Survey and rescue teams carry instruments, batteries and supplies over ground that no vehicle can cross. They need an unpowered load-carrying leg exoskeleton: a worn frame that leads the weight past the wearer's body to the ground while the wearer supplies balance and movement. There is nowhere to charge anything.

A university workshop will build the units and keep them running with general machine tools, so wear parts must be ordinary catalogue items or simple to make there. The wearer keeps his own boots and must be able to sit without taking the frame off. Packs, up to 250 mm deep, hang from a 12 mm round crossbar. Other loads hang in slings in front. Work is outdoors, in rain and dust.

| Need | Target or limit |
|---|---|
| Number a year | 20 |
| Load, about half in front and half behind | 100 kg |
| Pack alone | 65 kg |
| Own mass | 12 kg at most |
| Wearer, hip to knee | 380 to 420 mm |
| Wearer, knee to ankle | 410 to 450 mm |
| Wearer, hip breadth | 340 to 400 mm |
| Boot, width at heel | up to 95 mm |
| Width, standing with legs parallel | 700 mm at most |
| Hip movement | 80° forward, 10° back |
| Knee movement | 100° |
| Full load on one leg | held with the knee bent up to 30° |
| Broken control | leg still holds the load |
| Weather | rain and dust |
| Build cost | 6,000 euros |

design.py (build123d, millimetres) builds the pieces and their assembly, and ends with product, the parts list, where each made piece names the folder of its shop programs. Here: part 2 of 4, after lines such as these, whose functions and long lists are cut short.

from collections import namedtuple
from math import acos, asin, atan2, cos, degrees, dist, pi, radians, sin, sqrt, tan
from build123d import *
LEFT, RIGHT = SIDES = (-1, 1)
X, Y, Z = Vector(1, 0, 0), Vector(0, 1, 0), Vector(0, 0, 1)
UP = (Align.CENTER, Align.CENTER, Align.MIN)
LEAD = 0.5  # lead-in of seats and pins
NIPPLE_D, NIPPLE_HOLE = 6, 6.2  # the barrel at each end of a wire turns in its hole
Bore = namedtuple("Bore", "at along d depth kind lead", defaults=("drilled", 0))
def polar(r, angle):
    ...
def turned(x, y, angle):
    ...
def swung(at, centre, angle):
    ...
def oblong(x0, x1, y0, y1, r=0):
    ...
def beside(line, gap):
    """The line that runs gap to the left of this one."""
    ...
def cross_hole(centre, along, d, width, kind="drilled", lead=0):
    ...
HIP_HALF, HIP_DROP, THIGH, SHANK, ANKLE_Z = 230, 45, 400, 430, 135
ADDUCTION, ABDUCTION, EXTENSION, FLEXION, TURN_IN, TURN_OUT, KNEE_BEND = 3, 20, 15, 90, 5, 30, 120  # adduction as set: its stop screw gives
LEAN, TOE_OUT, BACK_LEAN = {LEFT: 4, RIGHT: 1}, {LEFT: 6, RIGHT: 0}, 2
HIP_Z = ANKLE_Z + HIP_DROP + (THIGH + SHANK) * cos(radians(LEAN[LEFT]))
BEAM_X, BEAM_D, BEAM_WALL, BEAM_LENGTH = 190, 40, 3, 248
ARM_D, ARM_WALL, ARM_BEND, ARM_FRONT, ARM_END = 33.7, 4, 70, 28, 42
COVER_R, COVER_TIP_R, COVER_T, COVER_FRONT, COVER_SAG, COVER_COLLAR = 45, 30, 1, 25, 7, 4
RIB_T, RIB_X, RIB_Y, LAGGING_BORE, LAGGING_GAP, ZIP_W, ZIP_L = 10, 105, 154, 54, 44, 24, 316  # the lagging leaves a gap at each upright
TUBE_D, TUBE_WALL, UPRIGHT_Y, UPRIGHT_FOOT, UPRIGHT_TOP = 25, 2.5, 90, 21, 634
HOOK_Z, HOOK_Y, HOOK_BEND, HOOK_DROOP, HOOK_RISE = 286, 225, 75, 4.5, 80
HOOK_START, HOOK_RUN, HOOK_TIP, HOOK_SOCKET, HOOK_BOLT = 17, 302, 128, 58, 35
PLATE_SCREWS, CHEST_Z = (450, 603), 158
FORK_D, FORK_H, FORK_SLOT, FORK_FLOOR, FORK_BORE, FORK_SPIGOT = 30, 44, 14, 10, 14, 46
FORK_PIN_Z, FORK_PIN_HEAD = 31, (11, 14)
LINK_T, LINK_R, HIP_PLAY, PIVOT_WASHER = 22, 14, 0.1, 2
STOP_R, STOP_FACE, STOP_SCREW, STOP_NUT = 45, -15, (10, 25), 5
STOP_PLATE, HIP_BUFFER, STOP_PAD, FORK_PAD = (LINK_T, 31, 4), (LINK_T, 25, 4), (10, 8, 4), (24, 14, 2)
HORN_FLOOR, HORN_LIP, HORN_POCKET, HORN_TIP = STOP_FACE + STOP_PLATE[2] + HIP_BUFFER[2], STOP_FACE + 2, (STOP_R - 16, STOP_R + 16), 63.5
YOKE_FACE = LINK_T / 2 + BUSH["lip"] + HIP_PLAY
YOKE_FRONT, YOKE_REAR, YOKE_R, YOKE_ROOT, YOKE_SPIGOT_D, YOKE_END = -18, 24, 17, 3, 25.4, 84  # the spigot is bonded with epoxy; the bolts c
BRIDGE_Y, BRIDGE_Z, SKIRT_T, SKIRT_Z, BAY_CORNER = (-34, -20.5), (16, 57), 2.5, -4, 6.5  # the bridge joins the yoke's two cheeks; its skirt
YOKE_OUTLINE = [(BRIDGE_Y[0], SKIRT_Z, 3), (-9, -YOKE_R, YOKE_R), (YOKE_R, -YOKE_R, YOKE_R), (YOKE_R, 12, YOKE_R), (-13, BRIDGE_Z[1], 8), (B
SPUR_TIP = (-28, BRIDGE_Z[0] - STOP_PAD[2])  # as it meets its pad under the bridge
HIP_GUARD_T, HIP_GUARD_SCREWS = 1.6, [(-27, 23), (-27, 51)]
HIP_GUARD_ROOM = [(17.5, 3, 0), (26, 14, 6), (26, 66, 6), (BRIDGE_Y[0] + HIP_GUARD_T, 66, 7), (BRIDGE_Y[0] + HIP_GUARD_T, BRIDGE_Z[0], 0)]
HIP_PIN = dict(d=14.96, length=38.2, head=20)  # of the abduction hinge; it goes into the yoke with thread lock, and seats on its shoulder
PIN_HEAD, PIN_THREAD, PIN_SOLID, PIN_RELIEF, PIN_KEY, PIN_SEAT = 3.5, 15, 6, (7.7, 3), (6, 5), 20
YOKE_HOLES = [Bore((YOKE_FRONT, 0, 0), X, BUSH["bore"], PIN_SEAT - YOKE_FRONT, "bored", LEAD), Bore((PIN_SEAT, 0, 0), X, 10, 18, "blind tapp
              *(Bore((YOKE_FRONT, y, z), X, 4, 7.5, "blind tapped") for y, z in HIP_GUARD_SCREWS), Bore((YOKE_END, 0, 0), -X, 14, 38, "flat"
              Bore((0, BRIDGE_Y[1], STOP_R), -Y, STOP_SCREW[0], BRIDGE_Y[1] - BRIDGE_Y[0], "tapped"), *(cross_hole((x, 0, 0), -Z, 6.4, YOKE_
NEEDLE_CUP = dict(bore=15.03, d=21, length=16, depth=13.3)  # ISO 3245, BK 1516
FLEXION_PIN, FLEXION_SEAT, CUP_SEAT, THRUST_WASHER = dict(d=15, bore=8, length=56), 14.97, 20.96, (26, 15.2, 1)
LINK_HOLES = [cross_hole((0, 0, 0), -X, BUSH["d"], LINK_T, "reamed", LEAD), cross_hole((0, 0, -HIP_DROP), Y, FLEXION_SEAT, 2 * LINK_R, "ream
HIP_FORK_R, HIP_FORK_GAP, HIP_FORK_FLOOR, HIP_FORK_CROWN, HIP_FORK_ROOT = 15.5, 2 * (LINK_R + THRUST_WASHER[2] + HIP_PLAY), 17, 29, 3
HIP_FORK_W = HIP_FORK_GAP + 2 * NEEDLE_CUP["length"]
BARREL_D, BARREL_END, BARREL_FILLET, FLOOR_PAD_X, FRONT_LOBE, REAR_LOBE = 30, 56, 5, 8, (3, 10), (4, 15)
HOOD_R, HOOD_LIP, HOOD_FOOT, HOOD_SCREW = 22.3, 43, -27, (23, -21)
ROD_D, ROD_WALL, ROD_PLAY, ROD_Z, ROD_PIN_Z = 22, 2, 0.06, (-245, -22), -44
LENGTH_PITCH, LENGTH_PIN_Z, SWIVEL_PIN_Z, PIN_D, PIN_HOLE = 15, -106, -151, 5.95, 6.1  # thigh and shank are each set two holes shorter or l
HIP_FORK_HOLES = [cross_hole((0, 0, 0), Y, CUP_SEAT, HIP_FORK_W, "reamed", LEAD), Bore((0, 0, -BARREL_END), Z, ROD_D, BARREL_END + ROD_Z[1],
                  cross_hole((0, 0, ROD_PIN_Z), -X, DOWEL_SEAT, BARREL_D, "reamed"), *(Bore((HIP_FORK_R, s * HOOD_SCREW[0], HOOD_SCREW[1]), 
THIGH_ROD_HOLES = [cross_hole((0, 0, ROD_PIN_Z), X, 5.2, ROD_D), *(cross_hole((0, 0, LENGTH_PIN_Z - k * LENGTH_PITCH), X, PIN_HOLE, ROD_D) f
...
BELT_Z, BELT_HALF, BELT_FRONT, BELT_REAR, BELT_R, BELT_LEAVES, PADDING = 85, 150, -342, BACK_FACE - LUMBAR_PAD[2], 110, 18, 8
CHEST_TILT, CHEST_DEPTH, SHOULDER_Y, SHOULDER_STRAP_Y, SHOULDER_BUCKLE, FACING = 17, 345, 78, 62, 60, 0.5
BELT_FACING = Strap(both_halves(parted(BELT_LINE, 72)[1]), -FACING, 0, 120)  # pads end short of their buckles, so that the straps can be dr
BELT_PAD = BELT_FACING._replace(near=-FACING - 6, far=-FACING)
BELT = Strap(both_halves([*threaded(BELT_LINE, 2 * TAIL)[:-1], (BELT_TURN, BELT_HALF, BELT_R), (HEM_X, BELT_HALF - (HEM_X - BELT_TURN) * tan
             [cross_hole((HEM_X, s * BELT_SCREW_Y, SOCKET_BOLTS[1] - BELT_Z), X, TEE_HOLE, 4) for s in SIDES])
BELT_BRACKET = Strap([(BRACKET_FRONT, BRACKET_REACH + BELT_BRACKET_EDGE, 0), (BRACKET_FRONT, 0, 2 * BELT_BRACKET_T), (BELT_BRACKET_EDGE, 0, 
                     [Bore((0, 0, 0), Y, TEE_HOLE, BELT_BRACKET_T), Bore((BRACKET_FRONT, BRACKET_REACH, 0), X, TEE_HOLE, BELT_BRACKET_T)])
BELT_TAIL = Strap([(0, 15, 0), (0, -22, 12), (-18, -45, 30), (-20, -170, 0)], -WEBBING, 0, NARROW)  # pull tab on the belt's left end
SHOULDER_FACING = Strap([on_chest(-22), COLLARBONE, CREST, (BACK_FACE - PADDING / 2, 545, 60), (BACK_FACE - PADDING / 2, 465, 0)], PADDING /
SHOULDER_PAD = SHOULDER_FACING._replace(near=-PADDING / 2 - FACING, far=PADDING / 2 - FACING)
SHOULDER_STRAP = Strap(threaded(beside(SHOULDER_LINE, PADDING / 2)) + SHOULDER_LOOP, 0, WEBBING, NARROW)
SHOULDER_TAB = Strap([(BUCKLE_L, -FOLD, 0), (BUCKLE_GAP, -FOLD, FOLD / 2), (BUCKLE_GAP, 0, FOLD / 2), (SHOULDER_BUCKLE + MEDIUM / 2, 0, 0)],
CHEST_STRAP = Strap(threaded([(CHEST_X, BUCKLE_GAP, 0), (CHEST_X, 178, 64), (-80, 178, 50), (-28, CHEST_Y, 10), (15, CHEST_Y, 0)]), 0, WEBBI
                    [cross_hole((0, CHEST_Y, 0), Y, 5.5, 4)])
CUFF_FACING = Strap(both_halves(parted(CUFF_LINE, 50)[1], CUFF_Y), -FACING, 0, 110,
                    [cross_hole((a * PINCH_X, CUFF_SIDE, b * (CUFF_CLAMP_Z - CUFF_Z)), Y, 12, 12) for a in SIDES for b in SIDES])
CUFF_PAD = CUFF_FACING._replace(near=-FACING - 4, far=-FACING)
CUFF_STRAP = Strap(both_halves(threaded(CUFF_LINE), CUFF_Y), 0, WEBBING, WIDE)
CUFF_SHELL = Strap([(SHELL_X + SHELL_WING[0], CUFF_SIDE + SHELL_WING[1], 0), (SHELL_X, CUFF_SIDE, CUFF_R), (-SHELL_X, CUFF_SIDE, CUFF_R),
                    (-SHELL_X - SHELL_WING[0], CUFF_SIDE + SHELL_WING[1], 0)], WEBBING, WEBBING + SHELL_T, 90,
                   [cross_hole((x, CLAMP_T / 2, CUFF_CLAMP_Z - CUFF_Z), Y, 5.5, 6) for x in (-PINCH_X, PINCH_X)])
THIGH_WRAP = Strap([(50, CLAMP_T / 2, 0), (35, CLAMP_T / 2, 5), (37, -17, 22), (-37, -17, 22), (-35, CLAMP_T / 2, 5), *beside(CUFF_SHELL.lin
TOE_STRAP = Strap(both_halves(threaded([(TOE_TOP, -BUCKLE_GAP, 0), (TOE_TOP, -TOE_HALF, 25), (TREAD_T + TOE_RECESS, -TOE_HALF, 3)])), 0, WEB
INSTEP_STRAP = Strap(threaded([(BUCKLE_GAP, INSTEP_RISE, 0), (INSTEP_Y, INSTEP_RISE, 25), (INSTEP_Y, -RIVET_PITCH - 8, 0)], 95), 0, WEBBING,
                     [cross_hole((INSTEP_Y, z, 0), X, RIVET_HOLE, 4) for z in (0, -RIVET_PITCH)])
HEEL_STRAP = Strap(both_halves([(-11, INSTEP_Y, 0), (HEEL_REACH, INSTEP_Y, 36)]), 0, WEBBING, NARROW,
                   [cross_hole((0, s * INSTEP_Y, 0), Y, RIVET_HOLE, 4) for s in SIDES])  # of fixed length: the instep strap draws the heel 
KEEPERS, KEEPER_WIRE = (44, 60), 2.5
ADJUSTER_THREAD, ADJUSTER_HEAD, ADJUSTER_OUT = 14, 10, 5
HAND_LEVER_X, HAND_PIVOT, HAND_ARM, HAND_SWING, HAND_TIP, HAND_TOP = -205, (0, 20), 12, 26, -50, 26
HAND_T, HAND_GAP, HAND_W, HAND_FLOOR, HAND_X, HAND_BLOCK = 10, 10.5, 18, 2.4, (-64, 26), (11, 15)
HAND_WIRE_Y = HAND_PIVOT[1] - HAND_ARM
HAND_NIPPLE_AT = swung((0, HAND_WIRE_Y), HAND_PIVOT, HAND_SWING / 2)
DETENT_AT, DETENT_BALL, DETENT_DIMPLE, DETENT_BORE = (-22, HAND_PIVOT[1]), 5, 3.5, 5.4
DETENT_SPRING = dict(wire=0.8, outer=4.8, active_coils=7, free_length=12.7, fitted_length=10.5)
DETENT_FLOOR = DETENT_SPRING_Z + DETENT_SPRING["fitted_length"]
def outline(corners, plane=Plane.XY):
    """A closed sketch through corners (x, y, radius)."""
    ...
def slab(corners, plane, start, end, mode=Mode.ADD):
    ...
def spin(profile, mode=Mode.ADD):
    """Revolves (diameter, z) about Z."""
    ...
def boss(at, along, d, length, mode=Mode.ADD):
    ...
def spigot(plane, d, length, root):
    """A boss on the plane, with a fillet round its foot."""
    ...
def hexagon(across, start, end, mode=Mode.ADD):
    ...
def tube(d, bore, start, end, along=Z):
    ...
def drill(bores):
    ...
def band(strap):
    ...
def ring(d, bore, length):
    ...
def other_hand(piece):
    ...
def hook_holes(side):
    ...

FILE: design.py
def make_left_hook():
    out, run = UPRIGHT_Y - HOOK_Y, -HOOK_BEND - HOOK_RUN
    c, s = polar(1, HOOK_RISE)
    heel = Vector(run - HOOK_BEND * s, out, HOOK_BEND * (1 - c))
    with BuildPart() as part:
        with BuildLine():
            Line((0, -HOOK_START, 0), (0, out + HOOK_BEND, 0))
            TangentArc((0, out + HOOK_BEND, 0), (-HOOK_BEND, out, 0), tangent=-Y)
            Line((-HOOK_BEND, out, 0), (run, out, 0))
            TangentArc((run, out, 0), heel, tangent=-X)
            Line(heel, heel + Vector(-c, 0, s) * HOOK_TIP)
        with BuildSketch(Plane.XZ.offset(HOOK_START)):
            Circle(TUBE_D / 2)
            Circle(TUBE_D / 2 - TUBE_WALL, mode=Mode.SUBTRACT)
        sweep()
        drill(hook_holes(LEFT))
    return part.part


def make_right_hook():
    return other_hand(make_left_hook())


def make_back_plate():
    with BuildPart() as part:
        with BuildSketch():
            RectangleRounded(*BACK_PAD, BACK_PAD_R)
            with Locations((0, 26)), GridLocations(84, 124, 2, 4):
                RectangleRounded(64, 104, 14, mode=Mode.SUBTRACT)
            with Locations(BACK_SCREWS + BELT_SCREWS):
                Circle(TEE_HOLE / 2, mode=Mode.SUBTRACT)
        extrude(amount=BACK_PLATE_T)
    return part.part


def make_back_foam():
    with BuildPart() as part:
        with BuildSketch():
            RectangleRounded(BACK_PAD[0] - 2 * BACK_EDGE, BACK_PAD[1] - 2 * BACK_EDGE, BACK_PAD_R - BACK_EDGE)
            with GridLocations(52, 136, 3, 4):
                SlotOverall(122, 38, rotation=90, mode=Mode.SUBTRACT)  # air channels
            with Locations(BACK_SCREWS):
                Circle(8, mode=Mode.SUBTRACT)
        extrude(amount=BACK_FOAM_T)
    return part.part


def cushion(grow, start=0):
    with BuildPart() as part:
        with BuildSketch(Plane.XY.offset(start)):
            RectangleRounded(BACK_PAD[0] + 2 * grow, BACK_PAD[1] + 2 * grow, BACK_PAD_R + grow)
        extrude(amount=BACK_PLATE_T + BACK_FOAM_T + grow - start)
        fillet(part.edges().group_by(Axis.Z)[-1], BACK_EDGE + grow)
    return part.part


def make_back_cover():
    with BuildPart() as part:
        add(cushion(BACK_COVER_T))
        add(cushion(0), mode=Mode.SUBTRACT)
    return part.part


def make_back_hem():
    width, height = (size + 2 * BACK_COVER_T for size in BACK_PAD)
    with BuildPart() as part:
        with BuildSketch():
            RectangleRounded(width, height, BACK_PAD_R + BACK_COVER_T)
            with Locations((0, (HEM_FOOT - HEM_W) / 2)):
                RectangleRounded(width - 2 * HEM_W, height - HEM_W - HEM_FOOT, BACK_PAD_R, mode=Mode.SUBTRACT)
            with Locations(BACK_SCREWS + BELT_SCREWS):
                Circle(TEE_HOLE / 2, mode=Mode.SUBTRACT)
        extrude(amount=BACK_COVER_T)
    return part.part


def make_lumbar_pad():
    return pad(*LUMBAR_PAD, BACK_PAD_R)


def make_belt_bracket():
    return band(BELT_BRACKET)


# ---- Hip
def make_left_hip_yoke():
    (outer, inner), (low, high) = BRIDGE_Y, BRIDGE_Z
    with BuildPart() as part:
        slab(YOKE_OUTLINE, Plane.YZ, YOKE_FRONT, YOKE_REAR)
        spigot(Plane((YOKE_REAR, 0, 0), x_dir=Y, z_dir=X), YOKE_SPIGOT_D, YOKE_END - YOKE_REAR, ARM_FRONT - YOKE_REAR)
        chamfer(part.edges().group_by(Axis.X)[-1], LEAD)
        slab(oblong(-YOKE_FACE, YOKE_FACE, inner, 2 * YOKE_R, YOKE_ROOT), Plane.XY, -YOKE_R, high, Mode.SUBTRACT)
        with BuildPart(mode=Mode.SUBTRACT) as bay:
            slab(oblong(-YOKE_FACE, YOKE_FACE, -2 * YOKE_R, low, BAY_CORNER), Plane.XZ, 0, -outer - SKIRT_T)
            fillet(bay.edges().group_by(Axis.Y)[0], YOKE_ROOT)
        drill(YOKE_HOLES)
    return part.part


def make_right_hip_yoke():
    return other_hand(make_left_hip_yoke())


def make_left_hip_link():
    (low, high), (spur_y, spur_z), reach = HORN_POCKET, SPUR_TIP, HIP_FORK_FLOOR - FORK_PAD[2]
    horn = [(11, low, 40), (0, HORN_TIP, 3), (HORN_LIP, HORN_TIP, 1), (HORN_LIP, high, 0), (HORN_FLOOR, high, 3.2), (HORN_FLOOR, low, 3.2), (HORN_LIP, low, 0.5)]
    spur = [(-11, spur_z, 8), (spur_y, spur_z, 1), (spur_y - 1, spur_z - 5, 2)]
    front, rear = ([(*turned(s * x, -reach, angle), 0) for x in lobe] for s, angle, lobe in ((-1, -FLEXION, FRONT_LOBE), (1, EXTENSION, REAR_LOBE)))  # the flats that meet the fork's pads
    eye = [(-LINK_T / 2, 17, 8), *reversed(front), (-12, -15.5, LINK_R), *rear, (20, 6, 20), (LINK_T / 2, 18, 8)]
    with BuildPart() as part:
        slab([(-LINK_R, -2 * HIP_DROP, 0), (LINK_R, -2 * HIP_DROP, 0), (LINK_R, 12, 40), *((*turned(y, z, -ADDUCTION), r) for y, z, r in horn),
              *((*turned(y, z, ABDUCTION), r) for y, z, r in spur), (-LINK_R, -12, 14)], Plane.YZ, -LINK_T, LINK_T)
        slab([(-LINK_T / 2, 2 * STOP_R, 0), *((x, z - HIP_DROP, r) for x, z, r in eye), (LINK_T / 2, 2 * STOP_R, 0)], Plane.XZ, -STOP_R, STOP_R, Mode.INTERSECT)
        drill(LINK_HOLES)
    return part.part


def make_right_hip_link():
    return other_hand(make_left_hip_link())


def make_left_hip_guard():
    t, face = HIP_GUARD_T, YOKE_FRONT - HIP_GUARD_T
    with BuildPart() as part:
        slab([*beside(HIP_GUARD_ROOM, -t), (4, BRIDGE_Z[0], 10), (13, 2, 0)], Plane.YZ, face, YOKE_FACE + t)
        slab([*HIP_GUARD_ROOM, (0, 0, 0)], Plane.YZ, YOKE_FRONT, YOKE_FACE, Mode.SUBTRACT)
        with BuildSketch(Plane.YZ.offset(YOKE_FRONT)):
            add(outline(YOKE_OUTLINE))
            offset(amount=0.3)
        extrude(amount=YOKE_REAR - YOKE_FRONT, mode=Mode.SUBTRACT)
        drill(Bore((face, y, z), X, 4.5, t) for y, z in HIP_GUARD_SCREWS)
    return part.part


def make_right_hip_guard():
    return other_hand(make_left_hip_guard())


def fork_side(low):
    r = HIP_FORK_R
    return [(-r, low, 0), (r, low, 0), (r, r, r - 0.5), (-r, r, r - 0.5)]


def make_hip_fork():
    half = HIP_FORK_W / 2
    with BuildPart() as part:
        spigot(Plane((0, 0, -HIP_FORK_CROWN), x_dir=Y, z_dir=-Z), BARREL_D, BARREL_END - HIP_FORK_CROWN, BARREL_FILLET)
        slab(fork_side(-BARREL_END), Plane.XZ, -half, half, Mode.INTERSECT)
        slab(fork_side(-HIP_FORK_CROWN), Plane.XZ, -half, half)
        slab(oblong(-HIP_FORK_GAP / 2, HIP_FORK_GAP / 2, -HIP_FORK_FLOOR, half, HIP_FORK_ROOT), Plane.YZ, -half, half, Mode.SUBTRACT)
        drill(HIP_FORK_HOLES)
    return part.part


def make_fork_hood():
    t, (screw_y, screw_z), outer, half = HIP_GUARD_T, HOOD_SCREW, HOOD_R + HIP_GUARD_T, HIP_FORK_GAP / 2
    with BuildPart() as part:
        boss((0, -half - t, 0), Y, 2 * outer, 2 * (half + t))
        slab([(0, 0, 0), (0, HOOD_FOOT, 0), (2 * outer, HOOD_FOOT, 0), (*polar(2 * outer, HOOD_LIP), 0)], Plane.XZ, -2 * half, 2 * half, Mode.INTERSECT)
        slab(oblong(-screw_y - 6, screw_y + 6, HOOD_FOOT, screw_z + 6, 3), Plane.YZ, HIP_FORK_R, HIP_FORK_R + t)
        slab(fork_side(HOOD_FOOT), Plane.XZ, -2 * half, 2 * half, Mode.SUBTRACT)
        drill([cross_hole((0, 0, 0), Y, 2 * HOOD_R, 2 * half), *(Bore((HIP_FORK_R, s * screw_y, screw_z), X, 4.5, t) for s in SIDES)])
    return part.part


def make_flexion_pin():
    d, bore, length = FLEXION_PIN.values()
    with BuildPart() as part:
        Cylinder(d / 2, length)
        chamfer(part.edges().filter_by(GeomType.CIRCLE), LEAD)
        Hole(bore / 2)
    return part.part


def pivot_pin(d, length, head):
    relief_d, relief = PIN_RELIEF
    end = -length - PIN_THREAD
    with BuildPart() as part:
        spin([(0, end), (8, end), (10, end + 1), (10, -length - relief), (relief_d, -length - relief), (relief_d, -length), (d - 1, -length), (d, LEAD - length),
              (d, 0), (head, 0), (head, PIN_HEAD - 1), (head - 2, PIN_HEAD), (0, PIN_HEAD)])
        hexagon(PIN_KEY[0], PIN_HEAD - PIN_KEY[1], PIN_HEAD, Mode.SUBTRACT)
        boss((0, 0, PIN_HEAD), -Z, PIN_KEY[0], length - PIN_SOLID, Mode.SUBTRACT)
    return part.part


def make_hip_pin():
    return pivot_pin(**HIP_PIN)


def pad(length, width, t, corner=1):
    with BuildPart() as part:
        with BuildSketch():
            RectangleRounded(length, width, corner)
        extrude(amount=t)
    return part.part


def make_stop_plate():
    return pad(*STOP_PLATE)


def make_fork_pad():
    return pad(*FORK_PAD)


# ---- Thigh
def make_thigh_rod():
    with BuildPart() as part:
        tube(ROD_D - ROD_PLAY, ROD_D - 2 * ROD_WALL, *ROD_Z)
        drill(THIGH_ROD_HOLES)
    return part.part


def clamp_block(holes):
    with BuildPart() as part:
        Box(CLAMP_W, CLAMP_T, CLAMP_H)
        fillet(part.edges().filter_by(Axis.Z), 2)
        drill(holes)
        Box(CLAMP_W / 2, SLIT, CLAMP_H, align=(Align.MAX, Align.CENTER, Align.CENTER), mode=Mode.SUBTRACT)
    return part.part


def make_left_length_clamp():
    with BuildPart() as part:
        add(clamp_block(LENGTH_CLAMP_HOLES))
        slab(oblong(-CLAMP_W, CROSS_SLIT_X, -CLAMP_T, CLAMP_T), Plane.XY, -SLIT, 0, Mode.SUBTRACT)
        for s in SIDES:
            slab(oblong(-CLAMP_W, CLAMP_W, *sorted((s * ROD_GRIP_T / 2, s * CLAMP_T))), Plane.XY, CLAMP_STEP, CLAMP_H, Mode.SUBTRACT)
    return part.part


def make_right_length_clamp():
    return other_hand(make_left_length_clamp())


def make_cuff_clamp():
    return clamp_block(CUFF_CLAMP_HOLES)


def clevis_pin(grip):
    (groove_d, groove), (head, head_h) = CLIP_GROOVE, PIN_CAP
    end = -grip - groove - PIN_TIP
    with BuildPart() as part:
        spin([(0, end), (PIN_D - 1, end), (PIN_D, end + LEAD), (PIN_D, -grip - groove), (groove_d, -grip - groove), (groove_d, -grip), (PIN_D, -grip),
              (PIN_D, 0), (head, 0), (head, head_h), (0, head_h)])
    return part.part


def make_length_pin():
    return clevis_pin(LENGTH_PIN_GRIP)


def make_link_pin():
    return clevis_pin(LINK_PIN_GRIP)


def make_swivel_bush():
    with BuildPart() as part:
        spin(SWIVEL_BUSH)
    return part.part


def make_guide_cap():
    top = CAP_L - CAP_FLOOR
    with BuildPart() as part:
        spin([(CAP_VENT, -CAP_FLOOR), (CAP_D, -CAP_FLOOR), (CAP_D, top), (CAP_BORE + 1, top), (CAP_BORE, top - LEAD), (CAP_BORE, 0), (CAP_VENT, 0)])
    return part.part


def thigh_tube_holes(side):
    return [cross_hole((0, 0, KNEE_SOCKET_BOLTS[0][1] - THIGH), Y.rotate(Axis.Z, -side * SWIVEL_MID), 6.4, THIGH_TUBE_D)]


def make_left_thigh_tube():
    with BuildPart() as part:
        tube(THIGH_TUBE_D, THIGH_TUBE_D - 2 * THIGH_TUBE_WALL, KNEE_SOCKET_FLOOR - THIGH, THIGH_TUBE_TOP)
        drill([Bore((0, 0, THIGH_TUBE_TOP), -Z, SWIVEL_SEAT, SWIVEL_L + 1, lead=LEAD), *thigh_tube_holes(LEFT)])
        with BuildSketch(Plane.YZ):
            with Locations((0, SWIVEL_PIN_Z)):
                SlotOverall(SWIVEL_SLOT_L, SWIVEL_SLOT)
        extrude(amount=THIGH_TUBE_D, both=True, mode=Mode.SUBTRACT)
    return part.part


def make_right_thigh_tube():
    return other_hand(make_left_thigh_tube())


def make_stay():
    length = dist(STAY_TOP, STAY_FOOT)
    with BuildPart() as part:
        with BuildSketch() as sketch:
            Rectangle(length, STAY_W, align=(Align.MIN, Align.CENTER))
            with Locations((0, 0), (length, 0)):
                Circle(STAY_EYE / 2)
            fillet([v for v in sketch.vertices() if abs(v.Y) > 1], 8)
            with Locations((0, 0), (length, 0)):
                Circle(2.75, mode=Mode.SUBTRACT)
        extrude(amount=STAY_T)
    return part.part


# ---- Knee
def make_knee_socket():
    (low, high), (front, rear, foot) = KNEE_SOCKET_Z, KNEE_SOCKET_FOOT
    with BuildPart() as part:
        slab([(front, foot, 5), (rear, foot, 5), (rear, low, 6.5), (5, low, 2), (9, LUG_Z, 6.5), (22, LUG_Z, 1), (22, high, 0), (front, high, 6)], Plane.XZ, -CHEEK_IN, CHEEK_IN)
        boss((LEG_X, 0, high), Z, NECK_D, NECK_TOP - high)
        drill(KNEE_SOCKET_HOLES)
    return part.part


def make_left_knee_cheek():
    with BuildPart() as part:
        slab([(-40, -50, 9), (24, -15, 20), (40, 46, 20), (82, 68, 6), (82, CHEEK_TOP, 5), (-26, CHEEK_TOP, 20), (-81, 71, 9)], Plane.XZ, CHEEK_IN, CHEEK_OUT)
        for window in ([(-39, -10, 4.5), (-20, 22, 5), (-30, 55, 5), (-55, 57, 4.5)], [(-10, 25, 5), (17, 25, 5), (29, 71, 6), (6, 85, 6), (-23, 80, 5)],
                       [(3, 93, 4.2), (46, 74, 6), (65, 68, 4.5), (65, 93, 5)]):
            slab(window, Plane.XZ, CHEEK_IN, CHEEK_OUT, Mode.SUBTRACT)
        boss((0, -BEARING_Y, 0), -Y, BOSS_D, BEARING_W + LIP_T)
        drill(CHEEK_HOLES)
    return part.part


def make_right_knee_cheek():
    return other_hand(make_left_knee_cheek())


def make_ratchet_sector():
    first, rear = PAWL_ANGLE - BACKLASH, 2 * LEG_X - STEM_FRONT
    teeth = []
    for k in range(KNEE_BEND // TOOTH_PITCH, -1, -1):
        face = first - k * TOOTH_PITCH
        teeth += [(*polar(SECTOR_R, face - TOOTH_LAND), 0), (*polar(SECTOR_R, face), 0), (*polar(TOOTH_ROOT, face), TOOTH_FILLET)]
    with BuildPart() as part:
        slab([*teeth[:-1], (*polar(14, first), 5), (STEM_FRONT, 4, 16), (STEM_FRONT, STEM_END, 6), (rear, STEM_END, 6), (rear, -44, 10),
              (*polar(TOOTH_ROOT, first - KNEE_BEND - TOOTH_PITCH), 0)], Plane.XZ, -LOCK_T / 2, LOCK_T / 2)
        for window in ([(8, -31, 4.5), (48, -17, 5), (45, 26, 4.5), (13, 4, 4.5)], [(41, 32, 4.5), (0, 52, 4.5), (5, 8, 4.5)]):
            slab(window, Plane.XZ, -LOCK_T / 2, LOCK_T / 2, Mode.SUBTRACT)
        drill(SECTOR_HOLES)
    return part.part


def make_pawl():
    front, rear = TAIL_X
    hook = [(*polar(SECTOR_R + 2.6, PAWL_ANGLE), TOOTH_FILLET), (*polar(PAWL_TIP, PAWL_ANGLE), 0), (*polar(PAWL_TIP, PAWL_ANGLE + 1.5), 0), (*polar(SECTOR_R + 3, PAWL_ANGLE + 6), 2)]
    crown = [(*swung((x, KNEE_SOCKET_Z[0]), PAWL_PIVOT, PAWL_LIFT), 1) for x in (-12, -5)]  # meets the knee socket at full lift
    rest = [(*turned(SECTOR_R, 2 * s, PAWL_ANGLE - BACKLASH - TOOTH_PITCH - TOOTH_LAND / 2), 0) for s in SIDES]  # lies on the next tooth's tip
    with BuildPart() as part:
        slab([*hook, *crown, (-3, 71, 3.2), (7, 71, 3.2), (9, HORN_TOP, 3), (front, HORN_TOP, 3.2), (front, 94, 2), (rear, 94, 2), (rear, 70.5, 3.2), (53, 66, 4),
              (53, 52, 10), (34, 52, 8), (23, 61, 8), (3, 61.6, 3.2), *rest], Plane.XZ, -LOCK_T / 2, LOCK_T / 2)
        with BuildSketch(Plane.XZ):
            for at in (NIPPLE_AT, HEEL_NIPPLE_AT):
                near, far = (Vector(swung(at, PAWL_PIVOT, angle)) for angle in (0.5, LOST_MOTION))
                SlotCenterPoint((near + far) / 2, far, NIPPLE_SLOT)
        extrude(amount=LOCK_T / 2, both=True, mode=Mode.SUBTRACT)
        drill(PAWL_HOLES)
    return part.part


def make_knee_pin():
    (groove_d, groove), (inner, outer) = CIRCLIP, KNEE_PIN_ENDS
    with BuildPart() as part:
        spin([(0, outer), *KNEE_PIN_OUTER, *reversed(KNEE_PIN_INNER), (0, inner)])
        for d, low, high in ((groove_d, -CIRCLIP_Y - groove, -CIRCLIP_Y), (PIN_RELIEF[0], *KNEE_RELIEF)):
            spin([(d, low), (HUB_D, low), (HUB_D, high), (d, high)], Mode.SUBTRACT)
        boss((0, 0, inner), Z, KNEE_PIN_BORE, LOCK_T - inner, Mode.SUBTRACT)
        hexagon(PIN_KEY[0], inner, inner + PIN_KEY[1], Mode.SUBTRACT)
    return part.part


def make_knee_post():
    with BuildPart() as part:
        spin([(POST_BORE, 0), (POST_D, 0), (POST_D, CHEEK_GAP - LEAD), (POST_D - 2 * LEAD, CHEEK_GAP), (POST_BORE, CHEEK_GAP)])
    return part.part


def make_knee_spacer():
    with BuildPart() as part:
        spin([*KNEE_SPACER, (KNEE_SPACER_BORE, LOCK_T / 2), (KNEE_SPACER_BORE, BEARING_Y)])
    return part.part


def make_pawl_spacer():
    return ring(14, 10.2, CHEEK_IN - LOCK_T / 2 - 0.2)


def make_cable_block():
    (front, rear), (low, high) = BLOCK_X, BLOCK_Z
    with BuildPart() as part:
        slab([(front, high, 1), (rear, high, 1), (rear, low, 6), *NIP_GUARD], Plane.XZ, -CHEEK_IN, CHEEK_IN)
        drill(BLOCK_HOLES)
    return part.part


def box_side(outer):
    """A side of the lock cover, from where its bend ends."""
    front, rear, top = BOX_X[0], BOX_X[1] - 2 * BOX_T, BOX_TOP - 2 * BOX_T
    hem = [(60, BOX_SKIRT, 10), (87, BOX_CHIN, 2), (rear, BOX_CHIN, 2)] if outer else [(56, BOX_SKIRT, 4), (rear, BOX_SKIRT, 2)]
    return [(front, top, 0), (front, 96, 3), *hem, (rear, top, 0)]


def lock_cover(side):
    (front, rear), t, half, top, under = BOX_X, BOX_T, CHEEK_OUT + BOX_T, BOX_TOP, BOX_TOP - 2 * BOX_T
    roof = [(-half, under, 0), (-half, top, 2 * t), (half, top, 2 * t), (half, under, 0)]
    wall = [(rear - 4 * t, top, 0), (rear, top, 2 * t), (rear, BOX_SKIRT, 0)]
    with BuildPart() as part:
        slab(roof + beside(roof, -t)[::-1], Plane.YZ, front, rear - 2 * t)
        slab(wall + beside(wall, -t)[::-1], Plane.XZ, -BOX_WALL / 2, BOX_WALL / 2)
        for s in SIDES:
            slab(box_side(s == side), Plane.XZ, *sorted((-s * half, -s * CHEEK_OUT)))
        with BuildSketch(Plane.XY.offset(under)):
            with Locations((front, 0)):
                SlotCenterToCenter(2 * (NIPPLE_AT[0] - front), BOX_NOTCH[0])
        extrude(amount=2 * t, mode=Mode.SUBTRACT)
        with BuildSketch(Plane.YZ.offset(rear - t)):
            with Locations((0, BOX_SKIRT)):
                SlotCenterToCenter(2 * (WIRE_Z - BOX_SKIRT), BOX_NOTCH[1], rotation=90)
        extrude(amount=t, mode=Mode.SUBTRACT)
        drill(cross_hole((x, 0, z), Y, BOX_HOLE, 2 * half) for x, z in LOCK_COVER_SCREWS)
    return part.part


def make_left_lock_cover():
    return lock_cover(LEFT)


def make_right_lock_cover():
    return lock_cover(RIGHT)


def make_knee_disc():
    with BuildPart() as part:
        Cylinder(DISC_D / 2, DISC_T, align=UP)
    return part.part


def make_knee_guard():
    with BuildPart() as part:
        with BuildSketch():
            Circle(GUARD_D / 2)
            for d, places in ((BOSS_D + 1, [(0, 0)]), (12, CHEEK_BOLTS), (BOX_HOLE, GUARD_SCREWS)):
                with Locations(places):
                    Circle(d / 2, mode=Mode.SUBTRACT)
        extrude(amount=GUARD_T / 2, both=True)
    return part.part

def make_knee_shroud():
    (front, rear, foot), (start, end), outer, half, wall = KNEE_SOCKET_FOOT, SHROUD_ARC, SHROUD_R + SHROUD_T, SHROUD_W / 2, SHROUD_T + 0.2
    with BuildPart() as part:
        with BuildSketch(Plane.XZ):
            Circle(outer)
            Polygon((0, 0), *(polar(3 * outer, a) for a in (start, 180, end)), align=None, mode=Mode.INTERSECT)
            add(outline([(front - wall, 47, 0), (rear - 2, 47, 0), (rear + wall, foot + 2, 2), (rear + wall, foot + 9, 0), (front - wall, foot + 9, 0)]))  # cup on the socket's foot
            add(outline(oblong(front - 0.2, rear + 0.2, foot - 0.2, CHEEK_TOP, 5.2)), mode=Mode.SUBTRACT)
            Circle(SHROUD_R, mode=Mode.SUBTRACT)
        extrude(amount=half, both=True)
        post = degrees(atan2(*STOP_POST[::-1]))
        lug = [(*turned(POST_R - SHROUD_EYE / 2, s * SHROUD_EYE / 2, post), 7) for s in SIDES] + [(*polar(outer - 0.2, a), 0) for a in (end, end - 14)]
        for s in SIDES:
            slab(lug, Plane.XZ, *sorted((s * half, s * (BUFFER_L / 2 + 0.1))))
        drill([cross_hole((STOP_POST[0], 0, STOP_POST[1]), Y, 10.3, SHROUD_W)])
    return part.part


def make_disc_standoff():
    with BuildPart() as part:
        spin([(4, 0), *STANDOFF, (4, STANDOFF_L)])
    return part.part


def make_disc_clip():
    flange, root = DISC_CLIP[1]
    with BuildPart() as part:
        spin(DISC_CLIP)
        with PolarLocations(0, 3):
            Box(flange, 1, root, align=UP, mode=Mode.SUBTRACT)
    return part.part


def make_shank_knuckle():
    with BuildPart() as part:
        slab(oblong(-KNUCKLE_W / 2, KNUCKLE_W / 2, -KNUCKLE_T / 2, KNUCKLE_T / 2, 8), Plane.XY, KNUCKLE_ROUND, KNUCKLE_Z[1])
        boss((0, 0, KNUCKLE_Z[0]), Z, BARREL_D, KNUCKLE_ROUND - KNUCKLE_Z[0])
        slab(oblong(-KNUCKLE_W, KNUCKLE_W, -LOCK_T / 2 - 0.05, LOCK_T / 2 + 0.05), Plane.XY, STEM_END, KNUCKLE_Z[1], Mode.SUBTRACT)
        drill(KNUCKLE_HOLES)
    return part.part


# ---- Shank
def make_shank_tube():
    with BuildPart() as part:
        tube(SHANK_TUBE_D, SHANK_ROD_D, *SHANK_TUBE_Z)
        drill([Bore((0, 0, SHANK_TUBE_Z[0]), Z, SHANK_ROD_D, 1, lead=LEAD), *SHANK_TUBE_HOLES])
        with Locations((0, 0, SHANK_TUBE_Z[0])):
            Box(SLIT, SHANK_TUBE_D + 2, SHANK_SLIT, align=UP, mode=Mode.SUBTRACT)
    return part.part


def make_shank_rod():
    with BuildPart() as part:
        tube(SHANK_ROD_D - ROD_PLAY, SHANK_ROD_D - 2 * SHANK_ROD_WALL, *SHANK_ROD_Z)
        drill(SHANK_ROD_HOLES)
    return part.part


def make_shank_clamp():
    (low, high), (ear_w, ear_y) = SHANK_CLAMP_Z, SHANK_EAR
    with BuildPart() as part:
        with BuildSketch(Plane.XY.offset(low)) as body:
            Circle(SHANK_CLAMP_D / 2)
            RectangleRounded(ear_w, ear_y, 1, align=(Align.CENTER, Align.MIN))
            fillet([v for v in body.vertices() if 1 < v.Y < SHANK_CLAMP_D / 2], 8.5)
        extrude(amount=high - low)
        with BuildSketch(Plane.XY.offset(GUIDE_Z[0])):
            add(outline([(-12, -8, 0), (0, -GUIDE_Y - GUIDE_W, GUIDE_W / 2), (12, -8, 0)]))
        extrude(amount=GUIDE_Z[1] - GUIDE_Z[0])
        drill(SHANK_CLAMP_HOLES)
        slab(oblong(-SLIT / 2, SLIT / 2, 0, ear_y), Plane.XY, low, high, Mode.SUBTRACT)
    return part.part


def make_shank_end():
    (low, high), floor = COLLAR_Z, SHANK_ROD_Z[0]
    with BuildPart() as part:
        spin([(12, END_Z), (END_NECK_D - 1, END_Z), (END_NECK_D, END_Z + LEAD), (END_NECK_D, low - 3), (COLLAR_D, low), (COLLAR_D, high - LEAD), (COLLAR_D - 1, high),
              (SHANK_ROD_D + 1, high), (SHANK_ROD_D, high - LEAD), (SHANK_ROD_D, floor), (12, floor)])
        drill(SHANK_END_HOLES)
    return part.part


# ---- Ankle and foot
def make_heel_bracket():
    (toe, heel), (notch_w, notch_top) = BASE_X, BASE_NOTCH
    front, rear = Vector(BUFFERS[0]) - X * BUFFER_EYE, Vector(BUFFERS[1]) + X * BUFFER_EYE
    with BuildPart() as part:
        with BuildSketch(Plane.XZ):
            with BuildLine():
                FilletPolyline(rear, (rear.X, ANKLE_Z + 10), (WEB_REAR, CLEVIS_LOW), radius=20)
                Polyline((WEB_REAR, CLEVIS_LOW), (front.X, CLEVIS_LOW), front)
                here, heading = front, Y
                for to in (*ear_blend(BUFFERS[0], -1), *reversed(ear_blend(BUFFERS[1], 1)), rear):
                    here, heading = to, TangentArc(here, to, tangent=heading) % 1
            make_face()
        extrude(amount=CLEVIS_W / 2, both=True)
        slab(oblong(toe, heel, -CLEVIS_GAP / 2, CLEVIS_GAP / 2), Plane.XY, CLEVIS_FLOOR, 2 * ANKLE_Z, Mode.SUBTRACT)
        slab([(heel, BASE_TOP, 0), (WEB_REAR, BASE_TOP + 12, 10), (WEB_REAR, CLEVIS_LOW, 0), (front.X, CLEVIS_LOW, 0), (front.X, 56, 10), (toe, BASE_TOP, 0)], Plane.XZ, -WEB_T / 2, WEB_T / 2)
        slab(oblong(toe, heel, SOLE, BASE_TOP), Plane.XZ, -BASE_T / 2, BASE_T / 2)
        for opening in (WINDOW, (WIRE_X - notch_w / 2, WIRE_X + notch_w / 2, 0, notch_top)):
            slab(oblong(*opening, 6.5), Plane.XZ, -BASE_T / 2, BASE_T / 2, Mode.SUBTRACT)
        drill(BRACKET_HOLES)
    return part.part


def make_ankle_pin():
    return pivot_pin(**ANKLE_PIN)


def make_ankle_spacer():
    return ring(ANKLE_SLEEVE - 0.04, 12.1, (ANKLE_STACK - ROD_END["ball_w"]) / 2)


def make_centring_ring():
    return ring(*RING)


def ear_blend(buffer, side):
    """Where the fillet between a buffer's eye and the round ear meets each of them."""
    centre, eye, big, small = Vector(0, ANKLE_Z), Vector(buffer), CLEVIS_R + BUFFER_FILLET, BUFFER_EYE + BUFFER_FILLET
    span = eye - centre
    middle = centre + span.normalized().rotate(Axis.Z, side * degrees(acos((big ** 2 + span.length ** 2 - small ** 2) / (2 * big * span.length)))) * big
    return eye + (middle - eye) * BUFFER_EYE / small, centre + (middle - centre) * CLEVIS_R / big


def paddle(gap=0):
    """The heel lever's inner end, seen from above."""
    half, rear, (near, far) = LEVER_W / 2 + gap, PADDLE_REAR + gap, PADDLE_Y
    return [(half, near - 10 - gap, 8), (rear, near - gap, 4 + gap), (rear, far + gap, 6 + gap), (-half, far + gap, 6 + gap)]


def make_left_heel_lever():
    (y, z), r, half, waist, top = LEVER_PIVOT, LEVER_EYE, LEVER_W / 2, LEVER_WAIST / 2, HEEL_SPRING_Z + SPRING_SEAT
    end, neck = -WIRE_Y - half, half - WIRE_Y
    heel, tail = (swung((at, SOLE + STOP_PAD[2]), LEVER_PIVOT, -HEEL_RISE) for at in (y - r - 2, end))  # this flat lies on its pad when the paddle is up
    side = [(half, y - r, 1), (waist, y - r - 3, 5.2), (waist, neck + 3, 5.2), (half, neck, 1), (half, end - 1, 0)]
    with BuildPart() as part:
        slab([(*tail, 4), (*heel, 5.2), (y - r + 2, TREAD_T + 1, 7), (y + r, TREAD_T + 1, 5.2), (y + r + 4, TREAD_T, 2), (PADDLE_Y[1], TREAD_T, 0), (PADDLE_Y[1], SOLE, 2), (y + r + 1, SOLE, 5.2),
              (y + r - 1, z + r, 7), (neck + 3, z + r + 4, 5.2), (neck - 1, top, 0.5), (tail[0], top, 1)], Plane.YZ, -half, PADDLE_REAR)
        slab([*reversed(side), *paddle(), *((-x, at, radius) for x, at, radius in side)], Plane.XY, 0, top, Mode.INTERSECT)
        drill(LEVER_HOLES)
    return part.part


def make_right_heel_lever():
    return other_hand(make_left_heel_lever())


def make_adjuster_lug():
    """About the heel wire. Its post guides the heel spring."""
    face, nose, half = LUG_REACH - LUG_FOOT, LUG_NOSE, LUG_SCREW_X + 4
    with BuildPart() as part:
        slab([(-half, LUG_REACH, 0), (-half, face, 0), (-nose, face, 3.2), (-nose, -nose, 6.5), (nose, -nose, 6.5), (nose, face, 3.2), (half, face, 0), (half, LUG_REACH, 0)],
             Plane.XY, -LUG_H / 2, LUG_H / 2)
        boss((0, 0, 0), -Z, LUG_POST_D, LUG_H / 2 + LUG_POST)
        drill(LUG_HOLES)
    return part.part


def make_left_foot_plate():
    half, edge = LEVER_BAY / 2, LEVER_PIVOT[0] - LEVER_EYE - 1.5
    bay = [(WIRE_X + x, y, r) for x, y, r in (*paddle(half - LEVER_W / 2), (-half, edge, 2.5), (half, edge, 2.5))]
    with BuildPart() as part:
        with BuildSketch():
            add(outline(SOLE_OUTLINE))
            split(bisect_by=Plane.YZ.offset(PLATE_FRONT))
            fillet(vertices().group_by(Axis.X)[0], 4)
            for window in (bay, *PLATE_WINDOWS):
                add(outline(window), mode=Mode.SUBTRACT)
            with Locations([(TOE_X, FOOT_Y + s * TOE_HALF) for s in SIDES]):
                SlotOverall(*TOE_SLOT, mode=Mode.SUBTRACT)
        extrude(amount=FOOT_PLATE_T)
        slab(oblong(TOE_X - TOE_SLOT[0] / 2, TOE_X + TOE_SLOT[0] / 2, FOOT_Y - TOE_HALF - 4, FOOT_Y + TOE_HALF + 4, 4.2), Plane.XY, 0, TOE_RECESS, Mode.SUBTRACT)
        drill(PLATE_SINKS)
    return part.part


def make_right_foot_plate():
    return other_hand(make_left_foot_plate())


def make_toe_sole():
    with BuildPart() as part:
        slab(SOLE_OUTLINE, Plane.XY, -FOOT_PLATE_T / 2, FOOT_PLATE_T / 2)
        split(bisect_by=Plane.YZ.offset(TOE_SOLE_REAR), keep=Keep.BOTTOM)
    return part.part


def make_tread():
    with BuildPart() as part:
        slab(SOLE_OUTLINE, Plane.XY, -TREAD_T / 2, TREAD_T / 2)
    return part.part


def make_strap_ear():
    (foot_w, foot_h), half = EAR_FOOT, EAR_L / 2
    with BuildPart() as part:
        slab([(0, 0, 0), (foot_w, 0, 0), (foot_w, foot_h, 0), (EAR_T, foot_h, EAR_ROOT), (EAR_T, EAR_H, 0), (0, EAR_H, 0)], Plane.YZ, -half, half)
        fillet(part.edges().filter_by(Axis.Y).group_by(Axis.Z)[-1], EAR_CORNER)
        slab(oblong(-LEVER_BAY / 2, LEVER_BAY / 2, -EAR_ARCH, EAR_ARCH, 4.2), Plane.XZ, -foot_w, 0, Mode.SUBTRACT)
        with BuildSketch():
            with Locations((0, FOOT_Y - EAR_HALF - LEVER_PIVOT[0])):
                RectangleRounded(*EAR_GROOVE, 3.2)
        extrude(amount=EAR_GROOVE[1], mode=Mode.SUBTRACT)
        drill(EAR_HOLES)
    return part.part


def make_strap_plate():
    width, length, t = STRAP_PLATE
    with BuildPart() as part:
        with BuildSketch():
            RectangleRounded(width, length, 4)
            with GridLocations(0, RIVET_PITCH, 1, 2):
                Circle(RIVET_HOLE / 2, mode=Mode.SUBTRACT)
        extrude(amount=t)
    return part.part


# ---- Hand lever
def make_hand_lever_base():
    (top, bottom), (block_x, block_y), wall, wire = HAND_X, HAND_BLOCK, HAND_TOP + 2, (HAND_X[1], HAND_WIRE_Y, 0)
    with BuildPart() as part:
        slab(oblong(top, bottom, -16, 16, 6), Plane.XZ, -HAND_FLOOR, 0)  # sew-on flange
        slab([(top, 0, 0), (bottom, 0, 0), (bottom, block_y, 2), (20, block_y, 0), (20, wall, 6), (-34, wall, 3), (-36, 7, 3), (HAND_TIP - 2, 7, 3),
              (HAND_TIP - 2, wall, 1), (HAND_TIP - 6, wall, 3)], Plane.XY, -HAND_W / 2, HAND_W / 2)  # walls, finger bay and nose
        slab([(HAND_TIP - 2, HAND_FLOOR, 0), (block_x, HAND_FLOOR, 0), (block_x, block_y, 0), (20, block_y, 0), (20, wall, 0), (HAND_TIP - 2, wall, 0)],
             Plane.XY, -HAND_GAP / 2, HAND_GAP / 2, Mode.SUBTRACT)
        boss((*DETENT_AT, HAND_W / 2), Z, DETENT_BORE + 4, DETENT_FLOOR + 2 - HAND_W / 2)
        drill([cross_hole((*HAND_PIVOT, 0), Z, 4.1, HAND_W), Bore((*DETENT_AT, -HAND_W / 2), Z, DETENT_BORE, DETENT_FLOOR + HAND_W / 2),
               Bore(wire, -X, 7, 8), Bore(wire, -X, 6.4, 12), Bore(wire, -X, 3, bottom - block_x)])
    return part.part


def make_hand_lever():
    block_x, block_y = HAND_BLOCK
    stop = [(*swung((x, block_y), HAND_PIVOT, HAND_SWING), 1) for x in (block_x - 4, block_x + 5)]  # lies on the base's block when open
    with BuildPart() as part:
        slab([(-24, HAND_FLOOR, 2), (-4, HAND_FLOOR, 0), (8.5, 3.4, 4), *stop, (15, HAND_TOP, 2), (HAND_TIP, HAND_TOP, 2), (HAND_TIP, 21, 2), (-29, 19, 3)],
             Plane.XY, -HAND_T / 2, HAND_T / 2)
        drill([cross_hole((*HAND_PIVOT, 0), Z, 4.3, HAND_T), cross_hole((*HAND_NIPPLE_AT, 0), Z, NIPPLE_HOLE + 0.1, HAND_T), Bore((*HAND_NIPPLE_AT, 0), X.rotate(Axis.Z, HAND_SWING / 2), 4, 7),
               *(cross_hole((*swung(DETENT_AT, HAND_PIVOT, angle), 0), Z, DETENT_DIMPLE, HAND_T) for angle in (0, HAND_SWING))])
    return part.part


# ---- Sewn goods
def make_belt_facing():
    return band(BELT_FACING)


def make_belt_pad():
    return band(BELT_PAD)


def make_belt_strap():
    return band(BELT)


def make_belt_tail():
    return band(BELT_TAIL)


def make_shoulder_facing():
    return band(SHOULDER_FACING)


def make_shoulder_pad():
    return band(SHOULDER_PAD)


def make_shoulder_strap():
    return band(SHOULDER_STRAP)


def make_shoulder_tab():
    return band(SHOULDER_TAB)


def make_chest_strap():
    return band(CHEST_STRAP)


def make_cuff_shell():
    return band(CUFF_SHELL)


def make_cuff_facing():
    return band(CUFF_FACING)


def make_cuff_pad():
    return band(CUFF_PAD)


def make_cuff_strap():
    return band(CUFF_STRAP)


def make_thigh_wrap():
    return band(THIGH_WRAP)


def make_toe_strap():
    return band(TOE_STRAP)


def make_instep_strap():
    return band(INSTEP_STRAP)


def make_heel_strap():
    return band(HEEL_STRAP)


# ---- Springs, at their fitted lengths
def coil(spring):
    return ring(spring["outer"], spring["outer"] - 2 * spring["wire"], spring["fitted_length"])


def make_pawl_spring():
    return coil(PAWL_SPRING)


def make_detent_spring():
    return coil(DETENT_SPRING)


def make_heel_spring():
    return coil(HEEL_SPRING)


# ---- Bought parts
def shank_of(d, length):
    return [(0, -length), (d - 1, -length), (d, LEAD - length)]


def make_cap_screw(d, length):
    head, key = {5: (8.5, 4), 6: (10, 5), 8: (13, 6)}[d]
    with BuildPart() as part:
        spin([*shank_of(d, length), (d, 0), (head, 0), (head, 0.9 * d), (0.9 * head, d), (0, d)])
        hexagon(key, 0.45 * d, d, Mode.SUBTRACT)
    return part.part


def make_button_screw(d, length):
    head, key, h = *{4: (7.6, 2.5), 5: (9.5, 3), 6: (10.5, 4), 8: (14, 5)}[d], 0.55 * d
    with BuildPart() as part:
        with BuildSketch(Plane.XZ):
            with BuildLine():
                Polyline((0.62 * key, h), (0, h), *((a / 2, z) for a, z in shank_of(d, length)), (d / 2, 0), (head / 2, 0), (head / 2, 0.15 * h))
                RadiusArc((head / 2, 0.15 * h), (0.62 * key, h), -0.55 * head)
            make_face()
        revolve(axis=Axis.Z)
        hexagon(key, 0.4 * h, h, Mode.SUBTRACT)
    return part.part


def make_sunk_screw(d, length):
    with BuildPart() as part:
        spin([*shank_of(d, length), (d, -0.62 * d), (2.24 * d, 0), (0, 0)])
        hexagon({4: 2.5, 5: 3}[d], -0.44 * d, 0, Mode.SUBTRACT)
    return part.part


def make_set_screw(d, length):
    with BuildPart() as part:
        spin([*shank_of(d, length), (d, 0), (0, 0)])
        hexagon(d / 2, -0.6 * d, 0, Mode.SUBTRACT)
    return part.part


def make_shoulder_screw(length):
    with BuildPart() as part:
        spin([*shank_of(6, 11), (6, 0), (7.96, 0), (7.96, length), (13, length), (13, length + 5), (12, length + 5.5), (0, length + 5.5)])
        hexagon(4, length + 2, length + 5.5, Mode.SUBTRACT)
    return part.part


def make_locknut(d):
    across, body, height = {5: (8, 4.7, 6.2), 6: (10, 5.2, 7), 8: (13, 6.8, 9.2), 10: (16, 8.4, 11.4)}[d]
    with BuildPart() as part:
        hexagon(across, 0, body)
        spin([(0, body), (0.94 * across, body), (0.8 * across, height), (0, height)])
        Hole(d / 2)
    return part.part


def make_nut(d, height):
    across = {6: 10, 10: 16, 12: 18}[d]
    with BuildPart() as part:
        hexagon(across, 0, height)
        Hole(d / 2)
    return part.part


def make_tee_nut():
    barrel, length, flange, t = TEE_NUT.values()
    with BuildPart() as part:
        spin([(5, -length), (barrel, -length), (barrel, 0), (flange, 0), (flange, t), (5, t)])
    return part.part


def make_dowel(d, length):
    with BuildPart() as part:
        Cylinder(d / 2, length, align=UP)
        chamfer(part.edges().filter_by(GeomType.CIRCLE), d / 10)
    return part.part


def make_stud():
    with BuildPart() as part:
        boss((0, 0, 0), -Z, 12, STUD_L)
    return part.part


def make_rivet(grip):
    with BuildPart() as part:
        with BuildSketch(Plane.XZ):
            with BuildLine():
                Polyline((3.5, 0), (2, 0), (2, -grip), (3.5, -grip))
                TangentArc((0, -grip - 2.4), (3.5, -grip), tangent=(1, 0))
                Line((0, -grip - 2.4), (0, 2.4))
                TangentArc((0, 2.4), (3.5, 0), tangent=(1, 0))
            make_face()
        revolve(axis=Axis.Z)
    return part.part


def open_ring(d, bore, t, mouth):
    with BuildPart() as part:
        tube(d, bore, 0, t)
        slab(oblong(0, d, -mouth / 2, mouth / 2), Plane.XY, 0, t, Mode.SUBTRACT)
    return part.part


def make_bush(bore, d, length, flange, lip):
    with BuildPart() as part:
        spin([(bore, lip - length), (d - 0.6, lip - length), (d, lip - length + 0.6), (d, 0), (flange, 0), (flange, lip), (bore, lip)])
    return part.part


def make_needle_cup():
    bore, d, length, depth = NEEDLE_CUP.values()
    with BuildPart() as part:
        spin([(bore, 0), (d - 1, 0), (d, LEAD), (d, length - 2), (d - 2, length - 1), (bore, length - 1), (bore - 2, length), (0, length), (0, depth), (bore, depth)])
    return part.part


def make_rod_end():
    size = ROD_END
    with BuildPart() as part:
        spin([(0, 13), (11, 13), (11, 14.5), (size["neck"], 21), (size["neck"], 41), (size["base"], 43.5), (size["base"], size["length"]), (0, size["length"])])
        boss((0, -size["head_w"] / 2, 0), Y, size["head"], size["head_w"])
        Box(2 * size["head"], 19, 3 * size["length"], mode=Mode.INTERSECT)
        Sphere(size["ball"] / 2 + 0.03, rotation=(90, 0, 0), mode=Mode.SUBTRACT)
        boss((0, 0, size["length"]), -Z, 12, size["thread"], Mode.SUBTRACT)
    return part.part


def make_rod_end_ball():
    with BuildPart() as part:
        Sphere(ROD_END["ball"] / 2)
        Cylinder(ROD_END["ball"], ROD_END["ball_w"], mode=Mode.INTERSECT)
        Hole(ROD_END["bore"] / 2)
    return part.part


def make_adjuster():
    with BuildPart() as part:
        spin([(2.4, -ADJUSTER_THREAD), (6, -ADJUSTER_THREAD), (6, 0), (9, 0), (9, ADJUSTER_HEAD), (5.6, ADJUSTER_HEAD), (5.6, 2), (2.4, 2)])
    return part.part


def make_insert():
    with BuildPart() as part:
        tube(7, 6, -8, 0)
    return part.part


def make_ball():
    with BuildPart() as part:
        Sphere(DETENT_BALL / 2)
    return part.part


def make_buckle(width):
    with BuildPart() as part:
        slab(oblong(-BUCKLE_L / 2, BUCKLE_L / 2, -width / 2 - 4, width / 2 + 4, 3), Plane.XZ, -BUCKLE_T, 0)
        chamfer(part.edges().filter_by(Plane.XZ), 1)
        with Locations([(s * BUCKLE_L / 2, FOLD / 2, 0) for s in SIDES]):
            Box(BUCKLE_L - 2 * BUCKLE_GAP + 0.2, 2 * BUCKLE_T, width + 1, mode=Mode.SUBTRACT)
        for s in SIDES:  # the bars of the two ladder locks
            slab(oblong(*sorted((s * (BUCKLE_GAP + WEBBING + 0.05), s * BUCKLE_L / 2)), WEBBING + 0.05, FOLD - WEBBING - 0.05, 2.15), Plane.XY, -width / 2 - 0.5, width / 2 + 0.5)
        drill(Bore((0, 0, s * (width / 2 + 8)), Y, 18, BUCKLE_T) for s in SIDES)
    return part.part


def make_strap_keeper():
    with BuildPart() as part:
        with BuildSketch():
            RectangleRounded(MEDIUM + 1 + 2 * KEEPER_WIRE, FOLD + 2 * KEEPER_WIRE, KEEPER_WIRE + 0.5)
            RectangleRounded(MEDIUM + 1, FOLD - 0.4, 0.5, mode=Mode.SUBTRACT)  # pinches the strap and its tail
        extrude(amount=KEEPER_WIRE, both=True)
    return part.part


def make_fork_pin():
    (head, head_h), ball, tip = FORK_PIN_HEAD, 2.4, FORK_D + 7
    with BuildPart() as part:
        spin([*shank_of(PIN_D, tip), (PIN_D, 0), (head, 0), (head, 2), (head - 3, 4), (head - 3, head_h - 6), (head, head_h - 4), (head, head_h - 3), (5, head_h - 3), (5, head_h), (0, head_h)])
        with Locations((0, 0, -FORK_D - ball / 2)), PolarLocations(PIN_D / 2 + 0.55 - ball / 2, 2, 90):
            Sphere(ball / 2)
    return part.part


def make_side_lagging():
    """The left length, as the cover bends it and squeezes its tip."""
    r, bend_x, bend_y = COVER_R - COVER_T, BEAM_X - ARM_BEND, HIP_HALF - ARM_BEND
    with BuildPart() as part:
        with BuildSketch():
            with BuildLine():
                tip = (COVER_FRONT, COVER_TIP_R - COVER_T - HIP_HALF)
                Polyline(tip, (COVER_FRONT, LAGGING_BORE / 2 - HIP_HALF), (bend_x, LAGGING_BORE / 2 - HIP_HALF), (bend_x, r - HIP_HALF))
                TangentArc((bend_x, r - HIP_HALF), tip, tangent=(-1, 0))
            make_face()
        revolve(axis=Axis((0, -HIP_HALF, 0), X))
        revolve(part.faces().sort_by(Axis.X)[-1], Axis((bend_x, -bend_y, 0), Z), 90)
        extrude(part.faces().sort_by(Axis.Y)[-1], bend_y - UPRIGHT_Y - LAGGING_GAP / 2)
    return part.part


def make_middle_lagging():
    with BuildPart() as part:
        tube(2 * (COVER_R - COVER_T), LAGGING_BORE, LAGGING_GAP / 2 - UPRIGHT_Y, UPRIGHT_Y - LAGGING_GAP / 2, Y)
        split(bisect_by=Plane.XY)
    return part.part


def make_cover_zip():
    with BuildPart() as part:
        tube(2 * COVER_R + 1.2, 2 * COVER_R, -ZIP_L / 2, ZIP_L / 2, Y)
        slab(oblong(0, 2 * COVER_R, -ZIP_W / 2, ZIP_W / 2), Plane.XZ, -ZIP_L / 2, ZIP_L / 2, Mode.INTERSECT)
        slab(oblong(-ZIP_L / 2, ZIP_L / 2, -3, 3), Plane.YZ, COVER_R + 0.2, COVER_R + 2)
        slab(oblong(ZIP_L / 2 - 20, ZIP_L / 2 - 4, -5.5, 5.5, 3), Plane.YZ, COVER_R + 0.2, COVER_R + 4.5)
    return part.part


def make_hook_plug():
    bore = TUBE_D - 2 * TUBE_WALL
    with BuildPart() as part:
        spin([(0, 0), (bore - 4, 0), (bore - 4, -12), (bore - 1, -12), (bore + 0.5, -10), (bore + 0.5, 0), (TUBE_D, 0), (TUBE_D, 2), (TUBE_D - 3, 3.5), (0, 3.5)])
    return part.part


def make_disc_rim():
    d, lip = DISC_D + 2 * RIM_T, DISC_D - 2
    with BuildPart() as part:
        spin([(DISC_D, -RIM_DEPTH), (d - 1, -RIM_DEPTH), (d, 0), (d, DISC_T), (d - 2, DISC_T + 1), (lip, DISC_T + 1), (lip, DISC_T), (DISC_D, DISC_T),
              (DISC_D, 0), (lip - 3, 0), (DISC_D, -2)])
    return part.part


def on(at, axis=Z, x=None):
    return Plane(at, x_dir=x, z_dir=axis).location


def point(frame, at=(0, 0, 0)):
    return (frame * Pos(*at)).position


def way(frame, along):
    return point(frame, along) - point(frame)


def levelled(frame):
    """The ankle's roll and flexion that lay the foot flat."""
    up = way(frame.inverse(), Z)
    return degrees(atan2(-up.Y, up.Z)), degrees(asin(up.X))


PELVIS = Pos(0, 0, HIP_Z)
BEAM = PELVIS * Pos(BEAM_X, 0, 0)
BACK = BEAM * Rot(Y=-BACK_LEAN)
CHEST = BACK * Pos(0, 0, CHEST_Z) * Rot(Y=CHEST_TILT)
WAIST = BACK * Pos(0, 0, BELT_Z)
PAD = BACK * on((BACK_PLATE_X, 0, BACK_PAD_Z), -X, -Y)
